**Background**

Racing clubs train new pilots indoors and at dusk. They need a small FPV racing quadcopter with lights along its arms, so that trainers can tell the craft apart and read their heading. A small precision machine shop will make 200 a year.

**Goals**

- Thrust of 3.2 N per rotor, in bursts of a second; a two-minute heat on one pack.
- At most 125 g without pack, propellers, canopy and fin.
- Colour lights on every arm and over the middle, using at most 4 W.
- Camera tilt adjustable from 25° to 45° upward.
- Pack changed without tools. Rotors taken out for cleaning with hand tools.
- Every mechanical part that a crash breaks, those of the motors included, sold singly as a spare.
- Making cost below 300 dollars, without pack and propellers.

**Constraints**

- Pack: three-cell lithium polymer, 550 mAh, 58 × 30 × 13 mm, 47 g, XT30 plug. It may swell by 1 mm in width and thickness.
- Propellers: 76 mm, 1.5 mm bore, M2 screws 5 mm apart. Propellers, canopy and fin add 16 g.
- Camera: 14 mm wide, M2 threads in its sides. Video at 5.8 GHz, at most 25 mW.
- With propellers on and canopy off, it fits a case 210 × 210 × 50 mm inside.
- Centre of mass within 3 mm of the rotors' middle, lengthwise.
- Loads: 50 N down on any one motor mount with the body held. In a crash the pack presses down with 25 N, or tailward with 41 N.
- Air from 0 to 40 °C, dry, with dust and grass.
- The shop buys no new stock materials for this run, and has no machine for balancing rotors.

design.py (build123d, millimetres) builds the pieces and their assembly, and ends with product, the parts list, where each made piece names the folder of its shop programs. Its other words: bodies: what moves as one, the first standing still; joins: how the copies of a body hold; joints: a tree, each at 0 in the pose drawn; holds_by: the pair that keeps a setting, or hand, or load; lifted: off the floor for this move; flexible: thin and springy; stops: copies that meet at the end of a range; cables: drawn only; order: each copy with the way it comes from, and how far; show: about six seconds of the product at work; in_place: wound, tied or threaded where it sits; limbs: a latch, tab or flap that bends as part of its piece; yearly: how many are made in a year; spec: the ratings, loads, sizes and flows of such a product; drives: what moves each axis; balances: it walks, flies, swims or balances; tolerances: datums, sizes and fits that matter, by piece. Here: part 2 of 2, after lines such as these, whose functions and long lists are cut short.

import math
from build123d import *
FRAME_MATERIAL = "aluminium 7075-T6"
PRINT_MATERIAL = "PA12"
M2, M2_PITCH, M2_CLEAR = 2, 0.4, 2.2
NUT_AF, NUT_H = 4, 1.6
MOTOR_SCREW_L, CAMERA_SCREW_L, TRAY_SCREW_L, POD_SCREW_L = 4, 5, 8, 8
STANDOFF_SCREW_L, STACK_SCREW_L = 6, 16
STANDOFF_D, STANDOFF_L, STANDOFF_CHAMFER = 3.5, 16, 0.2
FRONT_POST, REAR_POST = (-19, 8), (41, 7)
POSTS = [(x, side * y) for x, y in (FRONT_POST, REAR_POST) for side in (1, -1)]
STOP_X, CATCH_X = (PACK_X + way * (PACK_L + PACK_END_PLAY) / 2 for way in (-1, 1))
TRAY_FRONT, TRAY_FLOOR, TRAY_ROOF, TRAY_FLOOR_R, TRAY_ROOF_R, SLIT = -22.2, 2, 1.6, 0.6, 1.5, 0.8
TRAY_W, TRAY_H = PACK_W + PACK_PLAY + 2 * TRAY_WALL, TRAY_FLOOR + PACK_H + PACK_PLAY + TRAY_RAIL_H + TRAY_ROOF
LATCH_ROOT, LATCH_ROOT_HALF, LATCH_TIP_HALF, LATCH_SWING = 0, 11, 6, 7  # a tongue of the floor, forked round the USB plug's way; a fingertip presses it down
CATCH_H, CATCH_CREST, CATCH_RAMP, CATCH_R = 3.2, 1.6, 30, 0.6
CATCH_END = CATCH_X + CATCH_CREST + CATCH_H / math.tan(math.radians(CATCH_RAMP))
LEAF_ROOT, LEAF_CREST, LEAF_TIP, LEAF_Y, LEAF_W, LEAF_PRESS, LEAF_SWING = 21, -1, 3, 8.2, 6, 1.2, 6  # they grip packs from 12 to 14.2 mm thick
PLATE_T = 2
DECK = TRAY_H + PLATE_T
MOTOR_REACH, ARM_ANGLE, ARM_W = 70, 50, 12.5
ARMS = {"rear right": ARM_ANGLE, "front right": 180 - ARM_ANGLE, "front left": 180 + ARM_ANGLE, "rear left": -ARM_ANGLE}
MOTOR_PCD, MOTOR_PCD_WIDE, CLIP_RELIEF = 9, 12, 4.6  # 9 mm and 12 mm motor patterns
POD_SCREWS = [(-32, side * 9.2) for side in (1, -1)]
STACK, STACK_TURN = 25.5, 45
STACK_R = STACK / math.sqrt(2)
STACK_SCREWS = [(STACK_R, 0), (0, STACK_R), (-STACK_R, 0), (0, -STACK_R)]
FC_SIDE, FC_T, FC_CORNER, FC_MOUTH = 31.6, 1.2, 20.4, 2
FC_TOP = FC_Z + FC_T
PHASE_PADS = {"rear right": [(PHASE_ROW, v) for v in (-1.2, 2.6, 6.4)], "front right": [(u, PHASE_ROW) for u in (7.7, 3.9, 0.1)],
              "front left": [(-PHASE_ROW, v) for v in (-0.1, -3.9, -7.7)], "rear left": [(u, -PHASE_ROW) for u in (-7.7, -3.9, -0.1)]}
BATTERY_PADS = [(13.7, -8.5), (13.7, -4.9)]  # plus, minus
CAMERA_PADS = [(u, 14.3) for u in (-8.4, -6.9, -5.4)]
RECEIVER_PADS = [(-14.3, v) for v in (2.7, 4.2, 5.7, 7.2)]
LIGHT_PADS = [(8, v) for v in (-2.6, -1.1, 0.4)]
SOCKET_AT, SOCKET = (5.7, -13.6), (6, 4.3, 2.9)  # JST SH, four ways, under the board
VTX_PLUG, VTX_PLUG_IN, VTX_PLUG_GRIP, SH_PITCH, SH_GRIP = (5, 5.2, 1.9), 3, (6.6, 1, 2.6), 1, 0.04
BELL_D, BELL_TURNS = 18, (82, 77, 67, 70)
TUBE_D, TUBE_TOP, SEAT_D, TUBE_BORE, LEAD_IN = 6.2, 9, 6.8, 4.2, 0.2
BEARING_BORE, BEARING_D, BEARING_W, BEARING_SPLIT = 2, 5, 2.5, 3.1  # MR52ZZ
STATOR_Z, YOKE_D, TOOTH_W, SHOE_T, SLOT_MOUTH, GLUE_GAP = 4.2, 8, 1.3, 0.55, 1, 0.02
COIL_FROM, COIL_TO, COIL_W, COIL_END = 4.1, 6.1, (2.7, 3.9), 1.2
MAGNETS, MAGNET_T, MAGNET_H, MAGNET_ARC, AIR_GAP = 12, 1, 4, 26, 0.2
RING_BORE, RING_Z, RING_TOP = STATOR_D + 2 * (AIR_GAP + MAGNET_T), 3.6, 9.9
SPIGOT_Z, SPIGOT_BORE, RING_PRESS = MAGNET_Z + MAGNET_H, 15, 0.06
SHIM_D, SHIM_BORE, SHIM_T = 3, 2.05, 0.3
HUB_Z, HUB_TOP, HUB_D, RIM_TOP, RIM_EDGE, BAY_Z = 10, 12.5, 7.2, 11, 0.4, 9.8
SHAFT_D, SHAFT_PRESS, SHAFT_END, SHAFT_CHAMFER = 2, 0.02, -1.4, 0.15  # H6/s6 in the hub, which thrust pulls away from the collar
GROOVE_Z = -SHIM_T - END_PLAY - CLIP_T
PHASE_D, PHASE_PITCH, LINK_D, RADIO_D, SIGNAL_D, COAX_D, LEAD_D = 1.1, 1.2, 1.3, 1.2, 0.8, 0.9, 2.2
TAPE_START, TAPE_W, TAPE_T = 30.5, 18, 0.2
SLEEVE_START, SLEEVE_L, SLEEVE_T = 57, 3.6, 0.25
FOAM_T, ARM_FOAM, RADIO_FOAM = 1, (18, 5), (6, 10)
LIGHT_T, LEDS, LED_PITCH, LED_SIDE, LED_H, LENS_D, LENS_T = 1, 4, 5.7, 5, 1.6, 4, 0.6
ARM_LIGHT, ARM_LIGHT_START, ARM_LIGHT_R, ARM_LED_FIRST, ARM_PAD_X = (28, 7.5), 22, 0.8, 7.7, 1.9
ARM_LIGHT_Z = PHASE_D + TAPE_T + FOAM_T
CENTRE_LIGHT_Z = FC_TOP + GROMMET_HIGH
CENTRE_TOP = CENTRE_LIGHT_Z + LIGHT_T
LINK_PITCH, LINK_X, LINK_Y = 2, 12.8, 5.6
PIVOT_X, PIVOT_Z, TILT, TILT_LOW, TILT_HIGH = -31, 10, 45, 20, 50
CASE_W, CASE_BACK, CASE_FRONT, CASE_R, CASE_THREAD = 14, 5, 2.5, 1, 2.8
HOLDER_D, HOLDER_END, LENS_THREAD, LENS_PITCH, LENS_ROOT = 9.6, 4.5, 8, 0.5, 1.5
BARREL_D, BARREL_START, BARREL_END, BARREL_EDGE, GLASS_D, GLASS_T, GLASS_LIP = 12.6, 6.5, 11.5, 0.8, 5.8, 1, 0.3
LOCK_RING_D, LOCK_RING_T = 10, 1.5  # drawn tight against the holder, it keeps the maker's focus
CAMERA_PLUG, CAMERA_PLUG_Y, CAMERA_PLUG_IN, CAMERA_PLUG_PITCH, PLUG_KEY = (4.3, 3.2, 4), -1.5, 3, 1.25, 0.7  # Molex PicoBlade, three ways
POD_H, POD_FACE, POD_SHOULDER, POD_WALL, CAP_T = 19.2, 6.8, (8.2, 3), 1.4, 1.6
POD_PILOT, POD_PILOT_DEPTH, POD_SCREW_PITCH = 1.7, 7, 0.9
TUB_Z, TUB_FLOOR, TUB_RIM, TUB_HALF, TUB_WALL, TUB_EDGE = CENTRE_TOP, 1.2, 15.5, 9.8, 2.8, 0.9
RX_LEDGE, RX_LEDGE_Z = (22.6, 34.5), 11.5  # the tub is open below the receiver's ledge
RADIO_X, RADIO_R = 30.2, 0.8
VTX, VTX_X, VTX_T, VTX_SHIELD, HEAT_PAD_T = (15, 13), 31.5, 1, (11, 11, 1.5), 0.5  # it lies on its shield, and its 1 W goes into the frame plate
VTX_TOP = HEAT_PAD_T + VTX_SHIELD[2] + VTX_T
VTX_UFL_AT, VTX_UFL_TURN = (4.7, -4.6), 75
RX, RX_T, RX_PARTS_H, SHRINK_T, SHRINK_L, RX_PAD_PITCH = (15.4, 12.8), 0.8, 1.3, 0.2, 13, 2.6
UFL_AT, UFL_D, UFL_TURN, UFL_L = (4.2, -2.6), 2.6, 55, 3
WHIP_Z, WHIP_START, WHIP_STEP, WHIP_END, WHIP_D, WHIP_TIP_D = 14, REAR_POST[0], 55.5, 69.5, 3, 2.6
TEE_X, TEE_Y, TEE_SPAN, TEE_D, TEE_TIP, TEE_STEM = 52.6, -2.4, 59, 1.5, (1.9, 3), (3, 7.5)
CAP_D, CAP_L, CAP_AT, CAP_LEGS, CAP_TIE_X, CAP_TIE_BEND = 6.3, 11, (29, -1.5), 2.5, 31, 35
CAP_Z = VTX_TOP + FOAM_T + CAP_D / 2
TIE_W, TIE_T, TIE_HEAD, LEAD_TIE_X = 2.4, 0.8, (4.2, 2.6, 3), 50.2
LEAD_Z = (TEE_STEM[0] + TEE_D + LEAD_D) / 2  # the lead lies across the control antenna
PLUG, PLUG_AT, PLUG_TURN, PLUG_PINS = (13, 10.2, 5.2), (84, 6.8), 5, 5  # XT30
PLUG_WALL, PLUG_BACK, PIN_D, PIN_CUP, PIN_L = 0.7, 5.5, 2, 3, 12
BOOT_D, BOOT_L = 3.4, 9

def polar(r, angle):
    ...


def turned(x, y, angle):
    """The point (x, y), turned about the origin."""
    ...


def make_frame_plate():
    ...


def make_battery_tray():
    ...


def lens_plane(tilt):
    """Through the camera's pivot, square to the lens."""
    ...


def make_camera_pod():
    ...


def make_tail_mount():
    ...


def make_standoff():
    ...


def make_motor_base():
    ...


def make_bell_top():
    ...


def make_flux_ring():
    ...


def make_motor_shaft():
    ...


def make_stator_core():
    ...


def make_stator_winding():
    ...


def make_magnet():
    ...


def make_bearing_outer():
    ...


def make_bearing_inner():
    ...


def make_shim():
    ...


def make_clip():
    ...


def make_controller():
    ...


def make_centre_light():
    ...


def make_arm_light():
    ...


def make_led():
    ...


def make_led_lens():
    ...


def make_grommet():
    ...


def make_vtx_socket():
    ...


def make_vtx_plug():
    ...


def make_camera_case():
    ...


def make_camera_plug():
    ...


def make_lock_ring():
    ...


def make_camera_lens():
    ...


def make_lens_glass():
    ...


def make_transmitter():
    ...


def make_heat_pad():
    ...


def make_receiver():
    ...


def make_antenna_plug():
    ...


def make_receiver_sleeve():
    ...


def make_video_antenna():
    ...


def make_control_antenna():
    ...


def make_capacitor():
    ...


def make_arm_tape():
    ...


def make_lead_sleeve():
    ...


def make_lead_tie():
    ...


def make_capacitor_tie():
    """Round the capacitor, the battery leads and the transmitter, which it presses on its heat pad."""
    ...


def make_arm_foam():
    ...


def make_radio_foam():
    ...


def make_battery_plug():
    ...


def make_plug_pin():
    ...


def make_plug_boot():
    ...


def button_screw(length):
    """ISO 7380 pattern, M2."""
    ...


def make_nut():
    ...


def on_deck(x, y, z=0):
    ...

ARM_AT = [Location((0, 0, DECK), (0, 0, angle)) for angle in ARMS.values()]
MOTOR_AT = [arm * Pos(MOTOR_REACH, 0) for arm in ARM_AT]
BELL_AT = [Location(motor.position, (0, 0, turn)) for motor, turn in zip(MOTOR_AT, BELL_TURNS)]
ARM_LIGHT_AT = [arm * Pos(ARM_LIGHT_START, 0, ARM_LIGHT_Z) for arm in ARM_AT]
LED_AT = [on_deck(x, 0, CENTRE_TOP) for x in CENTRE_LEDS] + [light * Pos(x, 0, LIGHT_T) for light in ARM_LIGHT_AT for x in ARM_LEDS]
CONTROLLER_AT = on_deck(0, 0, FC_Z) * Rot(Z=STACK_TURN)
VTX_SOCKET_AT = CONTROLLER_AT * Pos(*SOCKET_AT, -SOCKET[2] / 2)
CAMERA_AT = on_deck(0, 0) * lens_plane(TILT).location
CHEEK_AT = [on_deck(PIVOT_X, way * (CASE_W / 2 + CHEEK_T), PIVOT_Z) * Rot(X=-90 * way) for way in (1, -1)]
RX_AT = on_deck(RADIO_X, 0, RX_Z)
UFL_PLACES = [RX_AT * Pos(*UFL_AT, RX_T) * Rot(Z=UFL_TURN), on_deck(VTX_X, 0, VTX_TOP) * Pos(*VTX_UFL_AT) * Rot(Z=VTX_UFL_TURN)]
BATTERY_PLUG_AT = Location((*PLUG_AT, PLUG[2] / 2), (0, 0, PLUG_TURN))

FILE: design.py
PIN_AT = [BATTERY_PLUG_AT * Pos(0, way * PLUG_PINS / 2) * Rot(Y=90) for way in (-1, 1)]  # plus, minus
BEARING_Z = (0, TUBE_TOP - BEARING_W)
UPPER_NUT_Z = (TUB_Z + TUB_FLOOR, CENTRE_LIGHT_Z, CENTRE_TOP, CENTRE_LIGHT_Z)
HEAD_DOWN = Rot(X=180)

if __name__ == "__main__":
    base, core, winding, top, flux_ring, magnet, shaft = make_motor_base(), make_stator_core(), make_stator_winding(), make_bell_top(), make_flux_ring(), make_magnet(), make_motor_shaft()
    outer, inner, shim, clip = make_bearing_outer(), make_bearing_inner(), make_shim(), make_clip()
    standoff, nut, grommet, pin, boot = make_standoff(), make_nut(), make_grommet(), make_plug_pin(), make_plug_boot()
    arm_light, led, led_lens, tape, sleeve, arm_foam, radio_foam = make_arm_light(), make_led(), make_led_lens(), make_arm_tape(), make_lead_sleeve(), make_arm_foam(), make_radio_foam()
    motor_screw, camera_screw, standoff_screw, stack_screw, tray_screw, pod_screw = map(button_screw, (MOTOR_SCREW_L, CAMERA_SCREW_L, STANDOFF_SCREW_L, STACK_SCREW_L, TRAY_SCREW_L, POD_SCREW_L))
    antenna_plug = make_antenna_plug()
    assembly = Compound(children=[
        on_deck(0, 0, -PLATE_T) * make_frame_plate(),  # Frame plate-1
        Location((0, 0, 0)) * make_battery_tray(),  # Battery tray-1
        on_deck(0, 0) * make_camera_pod(),  # Camera pod-1
        on_deck(0, 0) * make_tail_mount(),  # Tail mount-1
        *[on_deck(x, y) * standoff for x, y in POSTS],  # Standoff
        *[on_deck(x, y, -PLATE_T - TRAY_ROOF) * HEAD_DOWN * tray_screw for x, y in POSTS],  # Tray screw
        *[on_deck(x, y, -PLATE_T) * HEAD_DOWN * pod_screw for x, y in POD_SCREWS],  # Pod screw
        *[on_deck(x, y, STANDOFF_L + CAP_T) * standoff_screw for x, y in POSTS],  # Standoff screw
        *[motor * base for motor in MOTOR_AT],  # Motor base
        *[motor * core for motor in MOTOR_AT],  # Stator core
        *[motor * winding for motor in MOTOR_AT],  # Stator winding
        *[motor * Pos(Z=z) * outer for motor in MOTOR_AT for z in BEARING_Z],  # Bearing outer ring
        *[motor * Pos(Z=z) * inner for motor in MOTOR_AT for z in BEARING_Z],  # Bearing inner ring
        *[bell * top for bell in BELL_AT],  # Bell top
        *[bell * flux_ring for bell in BELL_AT],  # Flux ring
        *[bell * Rot(Z=k * 360 / MAGNETS) * magnet for bell in BELL_AT for k in range(0, MAGNETS, 2)],  # Magnet
        *[bell * Rot(Z=k * 360 / MAGNETS) * magnet for bell in BELL_AT for k in range(1, MAGNETS, 2)],  # South magnet
        *[bell * shaft for bell in BELL_AT],  # Motor shaft
        *[bell * Pos(Z=-SHIM_T) * shim for bell in BELL_AT],  # Shim washer
        *[bell * Pos(Z=GROOVE_Z) * clip for bell in BELL_AT],  # E-clip
        *[motor * Pos(*polar(MOTOR_PCD / 2, 45 + 90 * k), -PLATE_T) * HEAD_DOWN * motor_screw for motor in MOTOR_AT for k in range(4)],  # Motor screw
        *[arm * Pos(SLEEVE_START + SLEEVE_L / 2, 0, SLEEVE_T) * sleeve for arm in ARM_AT],  # Lead sleeve
        *[arm * Pos(TAPE_START + TAPE_W / 2, 0) * tape for arm in ARM_AT],  # Arm tape
        *[arm * Pos(TAPE_START + TAPE_W / 2, 0, ARM_LIGHT_Z - FOAM_T) * arm_foam for arm in ARM_AT],  # Arm foam pad
        *[light * arm_light for light in ARM_LIGHT_AT],  # Arm light board
        on_deck(0, 0, CENTRE_LIGHT_Z) * make_centre_light(),  # Centre light board-1
        *[place * led for place in LED_AT],  # LED
        *[place * led_lens for place in LED_AT],  # LED lens
        *[on_deck(x, y, -PLATE_T) * HEAD_DOWN * stack_screw for x, y in STACK_SCREWS],  # Stack screw
        *[on_deck(x, y) * nut for x, y in STACK_SCREWS],  # Nylon nut
        *[on_deck(x, y, z) * nut for (x, y), z in zip(STACK_SCREWS, UPPER_NUT_Z)],  # Nylon nut
        *[on_deck(x, y, NUT_H) * grommet for x, y in STACK_SCREWS],  # Grommet
        CONTROLLER_AT * make_controller(),  # Controller board-1
        VTX_SOCKET_AT * make_vtx_socket(),  # Video socket-1
        VTX_SOCKET_AT * make_vtx_plug(),  # Video plug-1
        CAMERA_AT * make_camera_case(),  # Camera-1
        CAMERA_AT * make_camera_lens(),  # Lens barrel-1
        CAMERA_AT * make_lens_glass(),  # Lens glass-1
        CAMERA_AT * Pos(Z=HOLDER_END) * make_lock_ring(),  # Lens lock ring-1
        CAMERA_AT * make_camera_plug(),  # Camera plug-1
        *[cheek * camera_screw for cheek in CHEEK_AT],  # Camera screw
        *[place * radio_foam for place in (on_deck(*CAP_AT, VTX_TOP) * Rot(Z=90), on_deck(RADIO_X, 0, RX_LEDGE_Z + TUB_FLOOR))],  # Radio foam pad
        on_deck(VTX_X, 0) * make_heat_pad(),  # Heat pad-1
        on_deck(VTX_X, 0, HEAT_PAD_T) * make_transmitter(),  # Video transmitter-1
        RX_AT * make_receiver(),  # Receiver-1
        *[place * antenna_plug for place in UFL_PLACES],  # Antenna plug
        RX_AT * make_receiver_sleeve(),  # Receiver sleeve-1
        on_deck(WHIP_START, 0, WHIP_Z) * Rot(Y=90) * make_video_antenna(),  # Video antenna-1
        on_deck(TEE_X, 0, TEE_STEM[0] / 2) * make_control_antenna(),  # Control antenna-1
        on_deck(*CAP_AT, CAP_Z) * make_capacitor(),  # Capacitor-1
        on_deck(CAP_TIE_X, 0) * make_capacitor_tie(),  # Capacitor tie-1
        on_deck(LEAD_TIE_X, 0) * make_lead_tie(),  # Lead tie-1
        BATTERY_PLUG_AT * make_battery_plug(),  # Battery plug-1
        *[place * pin for place in PIN_AT],  # Plug pin
        PIN_AT[0] * boot,  # Red boot-1
        PIN_AT[1] * boot,  # Black boot-1
    ])


# ---------------------------------------------------------------- wiring

def spot(place, x=0, y=0, z=0):
    """A point of a placed piece, in the product's axes."""
    return tuple((place * Pos(x, y, z)).position)


def wire(d, colour, points, start=None, end=None, level=(), first_on="frame"):
    """A cable through points; start and end: its directions there, if they aren't those of the first and last stretch; level: the points where it lies flat."""
    p = [Vector(*point) for point in points]
    legs = [(b - a).normalized() for a, b in zip(p, p[1:])]
    ways = [Vector(*start) if start else legs[0], *(a + b for a, b in zip(legs, legs[1:])), Vector(*end) if end else legs[-1]]
    for k in level:
        ways[k] = Vector(ways[k].X, ways[k].Y)
    return {"d": d, "finish": f"{colour} rubber",
            "through": [["frame" if k else first_on, [round(v, 2) for v in point], [round(v, 3) for v in way.normalized()]] for k, (point, way) in enumerate(zip(p, ways))]}


def over_deck(*points):
    return [(x, y, DECK + z) for x, y, z in points]


def phase_wires():
    """They rise over the controller's edge and are soldered from above."""
    for (name, angle), arm in zip(ARMS.items(), ARM_AT):
        for k, pad in zip((-1, 0, 1), PHASE_PADS[name]):
            across, low = k * PHASE_PITCH, PHASE_D / 2
            s, t = turned(*pad, STACK_TURN - angle)
            way = [(MOTOR_REACH - 5.6, across, STATOR_Z - COIL_END - 0.3), (SLEEVE_START + SLEEVE_L + 0.2, across, low + 0.5), (SLEEVE_START - 0.2, across, low + 0.3),
                   (TAPE_START + TAPE_W + 2, across, low), (TAPE_START + TAPE_W, across, low), (TAPE_START, across, low), (TAPE_START - 2, across, low),
                   (ARM_LIGHT_START + 2.5, (2 * across + t) / 3, low), (s + 2.4, t + (across - t) / 8, FC_TOP + low - 0.2), (s, t, FC_TOP + low)]
            yield wire(PHASE_D, "black", [spot(arm, *point) for point in way], level=(3, 7, 9))


LINK_COLOURS = ("#e8832a", "#4b3585", "#1f7fa0")  # 5 V, data, ground
LINK_BOW = {"front": (9.3, 14.2), "rear": (9.2, 14.6)}


def link_pad(angle, k):
    """The centre board's pad for the arm at that angle; k = -1, 0, 1 runs anticlockwise."""
    c, s = polar(1, angle)
    return math.copysign(LINK_X, c) - k * math.copysign(LINK_PITCH, s), math.copysign(LINK_Y, s)


def link_wires():
    for (name, angle), light in zip(ARMS.items(), ARM_LIGHT_AT):
        sx, sy = (math.copysign(1, v) for v in polar(1, angle))
        bow_x, bow_y = LINK_BOW[name.split()[0]]
        for k, colour in zip((-1, 0, 1), LINK_COLOURS):
            out = k * sx * sy
            x, y = link_pad(angle, k)
            way = [spot(light, ARM_PAD_X - 0.6, k * LINK_PITCH, LIGHT_T + LINK_D / 2),
                   *over_deck((sx * (bow_x - 1.45 * out), sy * (bow_y - 0.2 + 0.3 * out), 7.4), (x + -sx * 0.5, y + sy * 2.4, CENTRE_TOP + 0.9), (x, y + sy * 0.4, CENTRE_TOP + LINK_D / 2))]
            yield wire(LINK_D, colour, way, start=(-sx, -sy * 0.35, 0.25))


def receiver_wires():
    """Four wires, twisted on their way over the centre light board."""
    core = [(-6, -10.2, 7.6, 120), (-1, -9.6, 8.2, 140), (4.5, -7.6, 10, 180), (9, -3.2, 11.6, 230), (13, 0, 13.6, 280), (18, 0.4, 15.9, 315)]
    for k, colour in enumerate(("#c8382c", "black", "#e6e6e2", "#d6cf3a")):
        way = [spot(CONTROLLER_AT, *RECEIVER_PADS[k], FC_T + RADIO_D / 2), *over_deck((-10.6 - 0.7 * k, -9.2 - 0.8 * k, 6.6))]
        for before, (x, y, z, twist), after in zip([core[0]] + core, core, core[1:] + [core[-1]]):
            heading = math.degrees(math.atan2(after[1] - before[1], after[0] - before[0]))
            side, up = polar(0.75 * RADIO_D, twist + 90 * k + 180)
            dx, dy = turned(0, side, heading)
            way += over_deck((x + dx, y + dy, z + up))
        way.append(spot(RX_AT, 1.2 - RX[0] / 2, (k - 1.5) * RX_PAD_PITCH + 0.6, RX_T + RADIO_D / 2))
        yield wire(RADIO_D, colour, way, start=(0.3, -1, 0.2), level=(-1,))


def light_input_wires():
    for k, colour in zip((-1, 0, 1), ("#e6e6e2", "black", "#6f7fae")):
        way = over_deck((k * LINK_PITCH, LINK_Y + 0.4, CENTRE_TOP + SIGNAL_D / 2), (0.6 + 1.3 * k, 9.4 - 0.4 * k, 8.8), (4.2 + 0.1 * k, 11.8 - 0.9 * k, 8.2), (7.2 - 0.8 * k, 7.4, 6.5))
        yield wire(SIGNAL_D, colour, way + [spot(CONTROLLER_AT, *LIGHT_PADS[k + 1], FC_T + SIGNAL_D / 2)], end=(-0.4, -1, -0.5))


def camera_wires():
    """A loop under the camera takes up its tilt, and lets the pod be lifted off its posts and unplugged."""
    for k, colour in enumerate(("#c8382c", "black", "#d6cf3a")):
        out, low = k * SIGNAL_D, SIGNAL_D / 2 + 0.05
        y, side = 2.8 + out, 4.8 + out
        loop = [(-24.2 - out / 2, -1.2 - 1.3 * k, 3.6), (-28.4, -side, low), (-32, -side, low), (-35.6, -side, low), (-40 - out, 0, low), (-35.6, side, low), (-32, side, low), (-29, side, low),
                (-24.4, y + 0.6, 3.4), (-20.4, y, 5.8 + out / 3), (-17.6, y + out / 6, 5.6 + out / 2)]
        way = [spot(CAMERA_AT, (1 - k) * CAMERA_PLUG_PITCH, CAMERA_PLUG_Y, CAMERA_PLUG_IN - CAMERA_PLUG[2] - CASE_BACK), *over_deck(*loop), spot(CONTROLLER_AT, *CAMERA_PADS[k], FC_T + SIGNAL_D / 2)]
        yield wire(SIGNAL_D, colour, way, start=(0.5, -0.2, -1), level=(*range(2, 9), 10), first_on="camera")


def video_wires():
    for k in range(4):
        way = [spot(VTX_SOCKET_AT, (1.5 - k) * SH_PITCH, VTX_PLUG_IN - SOCKET[1] / 2 - VTX_PLUG[1]),
               *over_deck((20.6, -8.6 - 0.9 * k, 3), (VTX_X - VTX[0] / 2 + 0.8 + 1.4 * k, 0.8 - VTX[1] / 2, VTX_TOP + SIGNAL_D / 2))]
        yield wire(SIGNAL_D, "black", way, start=(1, -0.7, 0), end=(1, 1, 0))


def antenna_leads():
    receiver, transmitter = (spot(place, UFL_L, 0, RX_PARTS_H / 2) for place in UFL_PLACES)
    yield wire(COAX_D, "#d8d4bf", [receiver, *over_deck((38.8, 2.2, 14.8), (40.2, 2.4, 10.6), (41.6, -1.2, 4.4), (TEE_X + TEE_D - TEE_STEM[1], TEE_Y, TEE_STEM[0] / 2))], start=(*polar(1, UFL_TURN), 0), end=(1, 0, 0))
    yield wire(COAX_D, "black", [transmitter, *over_deck((37.2, 0.4, 6.8), (37.6, 0.2, 10.8), (WHIP_START, 0, WHIP_Z))], start=(*polar(1, VTX_UFL_TURN), 0.4), end=(1, 0, 0))


def battery_wires():
    """The leads lie flat on the underside of their pads, and the capacitor's legs come in from above."""
    for k, colour in enumerate(("#c8382c", "black")):
        y, high = 1.5 + k * (LEAD_D + 0.1), VTX_TOP + LEAD_D / 2 + 0.05
        way = [spot(CONTROLLER_AT, *BATTERY_PADS[k], -LEAD_D / 2), *over_deck((18.8 - 1.4 * k, 4.6 + 2.6 * k, 2.6), (25.2, 4 + 2.3 * k, high), (CAP_TIE_X + 1, y + 1.4, high), (REAR_POST[0], y + 0.2, high), (LEAD_TIE_X, y, LEAD_Z), (TEE_X + 1, y, LEAD_Z)),
               spot(PIN_AT[k], z=-BOOT_L), spot(PIN_AT[k], z=-PIN_CUP)]
        yield wire(LEAD_D, colour, way, level=range(1, 8))
        leg = over_deck((19.6, 2.8 + 1.4 * k, FC_TOP + 0.7), (CAP_AT[0] - CAP_L / 2, CAP_AT[1] + (k - 0.5) * CAP_LEGS, CAP_Z))
        yield wire(SIGNAL_D, colour, [spot(CONTROLLER_AT, *BATTERY_PADS[k], FC_T + SIGNAL_D / 2), *leg], end=(1, -1.4, 0.3))


# ---------------------------------------------------------------- product

def copies(name, *numbers):
    return [f"{name}-{n}" for n in numbers]


def of_motor(name, n, each):
    return copies(name, *range(each * (n - 1) + 1, each * n + 1))


def m2(male, start, end):
    return {"male": male, "d": M2, "pitch": M2_PITCH, "from": list(start), "to": list(end)}


def bought_screw(length, into_metal=True):
    return {"bought": f"button head socket screw M2x{length}" + (", with thread-locking patch" if into_metal else ""), "material": "steel", "finish": "blackened steel", "threads": [m2(True, (0, 0, 0), (0, 0, -length))]}


def put(names, way=None, travel=25):
    return {"put": names, "from": list(way), "travel": travel} if way else {"put": names}


UP, DOWN, FOUR = (0, 0, 1), (0, 0, -1), (1, 2, 3, 4)
ROTORS = [f"{name} rotor" for name in ARMS]
LENS_WAY = tuple(lens_plane(TILT).z_dir)
STATOR_UNIT, BEARING_UNIT, LED_UNIT = "wound stator 1404, 9 slots, 4533 rpm/V, 12.6 V 12 A", "ball bearing MR52ZZ 2x5x2.5", "addressable RGB LED WS2812B-V5 5050, 5 V 32 mA"
CAMERA_UNIT, PLUG_UNIT = "nano FPV camera 14x14 with 1.8 mm lens, focused and locked, 5 V 0.6 W", "XT30 plug, male, 15 A steady, 30 A for a minute"
CAMERA_PARTS = ["Camera-1", "Lens barrel-1", "Lens glass-1", "Lens lock ring-1"]


def magnets(n):
    return of_motor("Magnet", n, MAGNETS // 2) + of_motor("South magnet", n, MAGNETS // 2)


def motor_steps(n):
    lower, upper = ([f"Bearing outer ring-{k}", f"Bearing inner ring-{k}"] for k in (2 * n - 1, 2 * n))
    # North and south magnets go into the pockets by turns; the bell is then balanced to G6.3 with a dab of epoxy putty inside the ring's skirt
    bell = [put([f"Bell top-{n}"]), put([f"Motor shaft-{n}"], DOWN), put([f"Flux ring-{n}"], DOWN), put(magnets(n), DOWN)]
    motor = [put([f"Motor base-{n}"]), put(lower, DOWN), put(upper, UP), put([f"Stator core-{n}", f"Stator winding-{n}"], UP),
             put([f"@bell {n}"], UP), put([f"Shim washer-{n}"], DOWN), put([f"E-clip-{n}"], (*polar(-1, BELL_TURNS[n - 1]), 0), 12)]
    return [{"group": f"bell {n}", "steps": bell}, {"group": f"motor {n}", "steps": motor}, put([f"@motor {n}"], UP), put(of_motor("Motor screw", n, 4), DOWN)]


def light_steps(board, first):
    leds = range(first, first + LEDS)
    return [{"group": board.lower(), "steps": [put([board]), *[put([f"LED-{k}", f"LED lens-{k}"], UP, 10) for k in leds]]}, put([f"@{board.lower()}"], UP)]


product = {
    "name": "3-inch FPV racing quadcopter with arm lights",
    "yearly": 200,
    "pieces": {
        "Frame plate": {"folder": "frame_plate", "material": FRAME_MATERIAL, "finish": "#3b4048 anodised aluminium"},
        "Battery tray": {"folder": "battery_tray", "material": PRINT_MATERIAL, "finish": "#8b806c plastic"},
        "Camera pod": {"folder": "camera_pod", "material": PRINT_MATERIAL, "finish": "#17171a plastic"},
        "Tail mount": {"folder": "tail_mount", "material": PRINT_MATERIAL, "finish": "#17171a plastic"},
        "Standoff": {"folder": "standoff", "material": "aluminium 6061-T6", "finish": "black anodised aluminium"},
        "Motor base": {"folder": "motor_base", "material": "aluminium 7075-T6", "finish": "black anodised aluminium"},
        "Bell top": {"folder": "bell_top", "material": "aluminium 7075-T6", "finish": "#0c8fc4 anodised aluminium"},
        "Flux ring": {"folder": "flux_ring", "material": "free-cutting steel 11SMnPb30", "finish": "blackened steel"},
        "Motor shaft": {"folder": "motor_shaft", "material": "stainless steel 420", "finish": "stainless steel"},
        "Controller board": {"folder": "controller_board", "material": "FR4", "finish": "#a3262b plastic"},
        "Centre light board": {"folder": "centre_light_board", "material": "FR4", "finish": "white plastic"},
        "Arm light board": {"folder": "arm_light_board", "material": "FR4", "finish": "white plastic"},
        "Stator core": {"bought": STATOR_UNIT, "material": "electrical steel", "finish": "#5d6660 paint", "grams": 2},
        "Stator winding": {"bought": STATOR_UNIT, "material": "copper", "finish": "copper", "grams": 1.6},
        "Magnet": {"bought": "arc magnet N52H 3.5 x 4 x 1, north pole inside", "material": "neodymium", "finish": "nickel", "grams": 0.11},
        "South magnet": {"bought": "arc magnet N52H 3.5 x 4 x 1, south pole inside", "material": "neodymium", "finish": "nickel", "grams": 0.11},
        "Bearing outer ring": {"bought": BEARING_UNIT, "material": "steel", "finish": "steel", "grams": 0.14},
        "Bearing inner ring": {"bought": BEARING_UNIT, "material": "steel", "finish": "steel", "grams": 0.06},
        "Shim washer": {"bought": "shim washer 2x3x0.3", "material": "brass", "finish": "brass"},
        "E-clip": {"bought": "DIN6799 1.5"},
        "Motor screw": bought_screw(MOTOR_SCREW_L),
        "Camera screw": bought_screw(CAMERA_SCREW_L),
        "Standoff screw": bought_screw(STANDOFF_SCREW_L),
        "Tray screw": bought_screw(TRAY_SCREW_L),
        "Pod screw": {"bought": f"thread-forming screw for plastics 2x{POD_SCREW_L}, button head", "material": "steel", "finish": "blackened steel",
                      "threads": [{**m2(True, (0, 0, 0), (0, 0, -POD_SCREW_L)), "pitch": -POD_SCREW_PITCH}]},
        "Stack screw": bought_screw(STACK_SCREW_L, into_metal=False),  # the nylon nuts grip the thread by themselves
        "Nylon nut": {"bought": "ISO4032 M2", "material": "PA6", "finish": "black plastic", "grams": 0.02},
        "Grommet": {"bought": "soft-mount grommet M2", "material": "silicone", "finish": "#3a1216 rubber"},
        "LED": {"bought": LED_UNIT, "material": "plastic", "finish": "#4c5158 plastic", "grams": 0.1},
        "LED lens": {"bought": LED_UNIT, "material": "plastic", "finish": "white plastic", "grams": 0.01},
        "Arm tape": {"bought": "insulating tape 18 mm", "material": "PVC", "finish": "black plastic", "flexible": True},
        "Lead sleeve": {"bought": "heat-shrink sleeve 3 mm", "material": "rubber", "finish": "#26282d rubber"},
        "Arm foam pad": {"bought": "double-sided foam tape pad 18x5x1", "material": "foam", "finish": "black rubber"},
        "Radio foam pad": {"bought": "double-sided foam tape pad 6x10x1", "material": "foam", "finish": "black rubber"},
        "Heat pad": {"bought": "self-adhesive thermal pad 11x11x0.5, 3 W/mK", "material": "rubber", "finish": "grey rubber"},
        "Camera": {"bought": CAMERA_UNIT, "material": "plastic", "finish": "black plastic", "grams": 2.2,
                   "threads": [*[m2(False, (way * CASE_W / 2, 0, 0), (way * (CASE_W / 2 - CASE_THREAD), 0, 0)) for way in (1, -1)],
                               {"male": False, "d": LENS_THREAD, "pitch": LENS_PITCH, "from": [0, 0, HOLDER_END], "to": [0, 0, LENS_ROOT - 1]}]},
        "Lens barrel": {"bought": CAMERA_UNIT, "material": "aluminium", "finish": "#0e0e10 plastic", "grams": 1.8,
                        "threads": [{"male": True, "d": LENS_THREAD, "pitch": LENS_PITCH, "from": [0, 0, BARREL_START], "to": [0, 0, LENS_ROOT]}]},
        "Lens lock ring": {"bought": CAMERA_UNIT, "material": "aluminium", "finish": "black anodised aluminium", "grams": 0.1,
                           "threads": [{"male": False, "d": LENS_THREAD, "pitch": LENS_PITCH, "from": [0, 0, 0], "to": [0, 0, LOCK_RING_T]}]},
        "Camera plug": {"bought": "Molex PicoBlade plug 51021-0300, 1 A", "material": "plastic", "finish": "white plastic", "grams": 0.05},
        "Lens glass": {"bought": CAMERA_UNIT, "material": "glass", "finish": "#1a1f33 plastic", "grams": 0.1},
        "Video transmitter": {"bought": "nano video transmitter 5.8 GHz 25 mW, 5 V 1 W", "material": "FR4", "finish": "nickel", "grams": 1.1},
        "Video antenna": {"bought": "sleeve dipole antenna 5.8 GHz", "material": "plastic", "finish": "#1c1d22 plastic", "grams": 0.5},
        "Video socket": {"bought": "JST SH socket SM04B-SRSS, 1 A", "material": "plastic", "finish": "white plastic", "grams": 0.1},
        "Video plug": {"bought": "JST SH plug SHR-04V, 1 A", "material": "plastic", "finish": "white plastic", "grams": 0.05},
        "Receiver": {"bought": "nano radio receiver 2.4 GHz, 5 V 0.4 W", "material": "FR4", "finish": "#3a3f40 plastic", "grams": 0.7},
        "Antenna plug": {"bought": "U.FL plug", "material": "brass", "finish": "gold", "grams": 0.05},
        "Receiver sleeve": {"bought": "clear heat-shrink sleeve 10 mm", "material": "PVC", "finish": "clear", "flexible": True},
        "Control antenna": {"bought": "T dipole antenna 2.4 GHz", "material": "plastic", "finish": "black plastic", "grams": 1},
        "Capacitor": {"bought": "low-ESR electrolytic capacitor 220 uF 25 V, 6.3x11", "material": "aluminium", "finish": "#20242c plastic", "grams": 0.6},
        "Capacitor tie": {"bought": "cable tie 2.4x100", "material": "PA6", "finish": "white plastic", "flexible": True},
        "Lead tie": {"bought": "cable tie 2.4x100", "material": "PA6", "finish": "white plastic", "flexible": True},
        "Battery plug": {"bought": PLUG_UNIT, "material": "PA6", "finish": "#26272a plastic", "grams": 0.4},
        "Plug pin": {"bought": PLUG_UNIT, "material": "brass", "finish": "gold", "grams": 0.3},
        "Red boot": {"bought": "heat-shrink sleeve 3 mm, red", "material": "rubber", "finish": "#d23c48 rubber"},
        "Black boot": {"bought": "heat-shrink sleeve 3 mm, black", "material": "rubber", "finish": "black rubber"},
    },

    "bodies": {
        "frame": ["Frame plate-1"],
        **{rotor: [f"Bell top-{n}", f"Flux ring-{n}", f"Motor shaft-{n}", f"E-clip-{n}", f"Shim washer-{n}", *magnets(n), *of_motor("Bearing inner ring", n, 2)]
           for n, rotor in zip(FOUR, ROTORS)},
        "camera": [*CAMERA_PARTS, "Camera plug-1", *copies("Camera screw", 1, 2)],
    },
    "joins": [
        *[join for n in FOUR for join in (
            [f"Motor shaft-{n}", f"Bell top-{n}", "press"], [f"Bell top-{n}", f"Flux ring-{n}", "press"], [f"E-clip-{n}", f"Motor shaft-{n}", "snap"], [f"Stator core-{n}", f"Motor base-{n}", "glue"],
            *[[magnet_n, f"Flux ring-{n}", "glue"] for magnet_n in magnets(n)],
            *[[race, f"Motor base-{n}", "press"] for race in of_motor("Bearing outer ring", n, 2)],
            [f"Arm tape-{n}", "Frame plate-1", "glue"], [f"Arm foam pad-{n}", f"Arm tape-{n}", "glue"], [f"Arm light board-{n}", f"Arm foam pad-{n}", "glue"],
            *[[led_n, f"Arm light board-{n}", "solder"] for led_n in of_motor("LED", n + 1, LEDS)], [f"LED-{n}", "Centre light board-1", "solder"])],
        ["Video socket-1", "Controller board-1", "solder"], ["Video plug-1", "Video socket-1", "press"], ["Camera plug-1", "Camera-1", "press"],
        ["Heat pad-1", "Frame plate-1", "glue"], ["Video transmitter-1", "Heat pad-1", "glue"], ["Radio foam pad-1", "Video transmitter-1", "glue"],
        ["Radio foam pad-2", "Tail mount-1", "glue"], ["Receiver sleeve-1", "Radio foam pad-2", "glue"], ["Video antenna-1", "Tail mount-1", "glue"],
        ["Antenna plug-1", "Receiver-1", "press"], ["Antenna plug-2", "Video transmitter-1", "press"],  # each clicks over a fine bead on its socket
        ["Lead tie-1", "Frame plate-1", "tie"], ["Lead tie-1", "Control antenna-1", "tie"], ["Capacitor tie-1", "Frame plate-1", "tie"], ["Capacitor tie-1", "Capacitor-1", "tie"],
        ["Receiver sleeve-1", "Receiver-1", "crimp"], ["Red boot-1", "Plug pin-1", "crimp"], ["Black boot-1", "Plug pin-2", "crimp"],  # shrunk on with hot air
    ],
    # The bell's two press fits: the hub's takes the thrust, the spigot's the torque
    "tolerances": {
        "Bell top": {"features": [{"at": [SHAFT_D / 2, 0, (HUB_Z + HUB_TOP) / 2], "size": "H6"}, {"at": [(RING_BORE + RING_PRESS) / 2, 0, (SPIGOT_Z + BAY_Z) / 2], "size": "h7"}]},
        "Flux ring": {"features": [{"at": [RING_BORE / 2, 0, (SPIGOT_Z + BAY_Z) / 2], "size": "H7"}]},
    },
    "joints": [
        *[{"name": rotor, "type": "hinge", "on": "frame", "moves": rotor, "at": list(spot(motor, z=TUBE_TOP / 2)), "axis": [0, 0, 1]} for rotor, motor in zip(ROTORS, MOTOR_AT)],
        {"name": "camera tilt", "type": "hinge", "on": "frame", "moves": "camera", "at": [PIVOT_X, 0, DECK + PIVOT_Z], "axis": [0, 1, 0],
         "range": [TILT_LOW - TILT, TILT_HIGH - TILT], "holds_by": ["Camera screw-1", "Camera pod-1"]},  # ease both screws, tilt, and draw them tight
    ],
    "stops": [{"joint": "camera tilt", "at": tilt - TILT, "between": [part, "Camera pod-1"]} for tilt, part in ((TILT_LOW, "Camera-1"), (TILT_HIGH, "Lens barrel-1"))],
    "limbs": [
        {"name": "battery latch", "of": "Battery tray-1", "box": [[LATCH_ROOT, -LATCH_ROOT_HALF - SLIT / 2, -SLIT], [CATCH_END + SLIT, LATCH_ROOT_HALF + SLIT / 2, TRAY_FLOOR + CATCH_H + SLIT]],
         "at": [LATCH_ROOT, 0, TRAY_FLOOR / 2], "axis": [0, 1, 0], "range": [0, LATCH_SWING], "lifted": True},
        *[{"name": f"{side} battery leaf", "of": "Battery tray-1", "box": [[LEAF_CREST - LEAF_TIP - SLIT, y - (LEAF_W + SLIT) / 2, TRAY_H / 2], [LEAF_ROOT, y + (LEAF_W + SLIT) / 2, TRAY_H]],
           "at": [LEAF_ROOT, y, TRAY_H - TRAY_ROOF / 2], "axis": [0, 1, 0], "range": [0, LEAF_SWING]} for side, y in (("right", LEAF_Y), ("left", -LEAF_Y))],
    ],
    # 2.1 mN m per ampere: 7 A steady, 12 A peak; 38,000 rpm under a 3-inch propeller
    "drives": [{"joint": rotor, "by": [f"Stator core-{n}", f"Flux ring-{n}"], "rated": 0.015, "peak": 0.025, "speed": 228000, "brake": False} for n, rotor in zip(FOUR, ROTORS)],
    "balances": True,
    # Rails: battery, 3S 11.1 V (12.6 V full), 10 A over a flight, 28 A for up to a minute, 48 A for a second, by the XT30 plug and two 18 AWG wires;
    # the capacitor hangs on the same pads: the controller measures the pack and warns the pilot.
    #        5 V, 2 A (1.3 A drawn), from the controller's step-down converter; 3.3 V, 0.5 A, from its linear regulator, for its own chips and the inertial sensor.
    #        The regulator alone is fed through two diodes, from the 5 V rail or from USB (0.2 A): without the pack, motors, lights, camera and radios stay dead.
    # Motors: each has a bridge of 20 A transistors on the controller's edge that faces it, and three phase wires; the idle phase tells the rotor's angle.
    # Lights: 5 V 0.65 A, ground and data go to the centre board, and on from it by three link wires to each arm board.
    # Camera: 5 V 0.12 A, ground, video, by the PicoBlade plug. Video transmitter: 5 V 0.2 A, ground, video, control, by the JST SH plug. Receiver: 5 V 0.08 A, ground, two serial lines.
    # There is no brake, encoder or stop button: the pilot's arming switch, or a lost link, shuts all bridges off.
    "cables": [*phase_wires(), *link_wires(), *light_input_wires(), *receiver_wires(), *camera_wires(), *video_wires(), *antenna_leads(), *battery_wires()],
    "order": [
        put(["Frame plate-1"]), *[step for n in FOUR for step in motor_steps(n)], {"put": copies("Lead sleeve", *FOUR), "in_place": "threaded"},
        put(copies("Stack screw", *FOUR), DOWN), put(copies("Nylon nut", *FOUR), UP),
        put(["Heat pad-1"], UP), put(["Video transmitter-1"], UP), put(["Radio foam pad-1"], UP),
        # On the bench, with both its sides open, the controller takes the battery lead, the capacitor, the camera's lead with its plug, and the wires for receiver and lights
        {"group": "battery lead", "steps": [put(["Battery plug-1", "Plug pin-1", "Plug pin-2"]), put(["Red boot-1", "Black boot-1"], (*polar(-1, PLUG_TURN), 0), 12)]},
        {"group": "controller", "steps": [put(["Controller board-1"]), put(["Video socket-1"], DOWN), put(["Video plug-1"], (1, -1, 0), 10),
                                          *[put([f"Grommet-{n}"], (x / STACK_R, y / STACK_R, 0), 8) for n, (x, y) in zip(FOUR, STACK_SCREWS)]]},
        put(["@controller", "@battery lead", "Capacitor-1"], UP), {"put": ["Capacitor tie-1"], "in_place": "tied"},
        put(["Control antenna-1"], UP), {"put": ["Lead tie-1"], "in_place": "tied"},
        # The phase wires are soldered on from above before they are taped down
        {"put": copies("Arm tape", *FOUR), "in_place": "wound"},
        *light_steps("Centre light board-1", 1), put(copies("Nylon nut", 6, 7, 8), UP), put(copies("Arm foam pad", *FOUR), UP),
        *[step for n in FOUR for step in light_steps(f"Arm light board-{n}", LEDS * n + 1)],
        # The tray hangs on the standoffs' four lower screws, and is changed without touching the stack
        put(["Battery tray-1"], DOWN), put(copies("Standoff", *FOUR), UP), put(copies("Tray screw", *FOUR), DOWN, 35),
        {"group": "pod", "steps": [put(["Camera pod-1"]), put(CAMERA_PARTS, DOWN), put(["Camera screw-1"], (0, 1, 0)), put(["Camera screw-2"], (0, -1, 0)),
                                   put(["Camera plug-1"], [-v for v in LENS_WAY], 15)]},
        put(["@pod"], UP), put(copies("Pod screw", 1, 2), DOWN), put(["Tail mount-1"], UP), put(["Nylon nut-5"], UP), put(copies("Standoff screw", *FOUR), UP),
        put(["Video antenna-1"], (1, 0, 0)), put(["Antenna plug-2"], UP), put(["Radio foam pad-2"], UP),
        # The receiver's wires are soldered to its own pads last, in the open
        {"group": "receiver", "steps": [put(["Receiver-1"]), put(["Antenna plug-1"], UP), put(["Receiver sleeve-1"], (1, 0, 0))]},
        put(["@receiver"], UP),
    ],
    "show": [
        {"move": {"camera tilt": TILT_LOW - TILT}, "seconds": 0.8}, {"move": {"camera tilt": 0}, "seconds": 0.7}, {"light": True, "seconds": 0.5},
        {"move": {rotor: 360 * (-1) ** n for n, rotor in enumerate(ROTORS)}, "seconds": 1.2},
        {"move": {rotor: 2520 * (-1) ** n for n, rotor in enumerate(ROTORS)}, "seconds": 3, "steady": True},
    ],
    # less battery, propellers, canopy and fin: an estimate
    "spec": {"grams": 97, "volts": 11.1,
             "loads": [*[{"on": f"Bell top-{n}", "newtons": 3.2, "way": list(UP)} for n in FOUR],  # full thrust
                       {"on": "Motor base-1", "newtons": 50, "way": list(DOWN)},  # a hand, or a hard landing on one arm
                       {"on": "Battery tray-1", "newtons": 25, "way": list(DOWN)},  # the pack in a crash
                       {"on": "Battery tray-1", "newtons": 41, "way": [1, 0, 0], "at": [CATCH_X, 0, TRAY_FLOOR + CATCH_H / 2]}]},  # the pack on its catch, tail first at 3 m/s
}
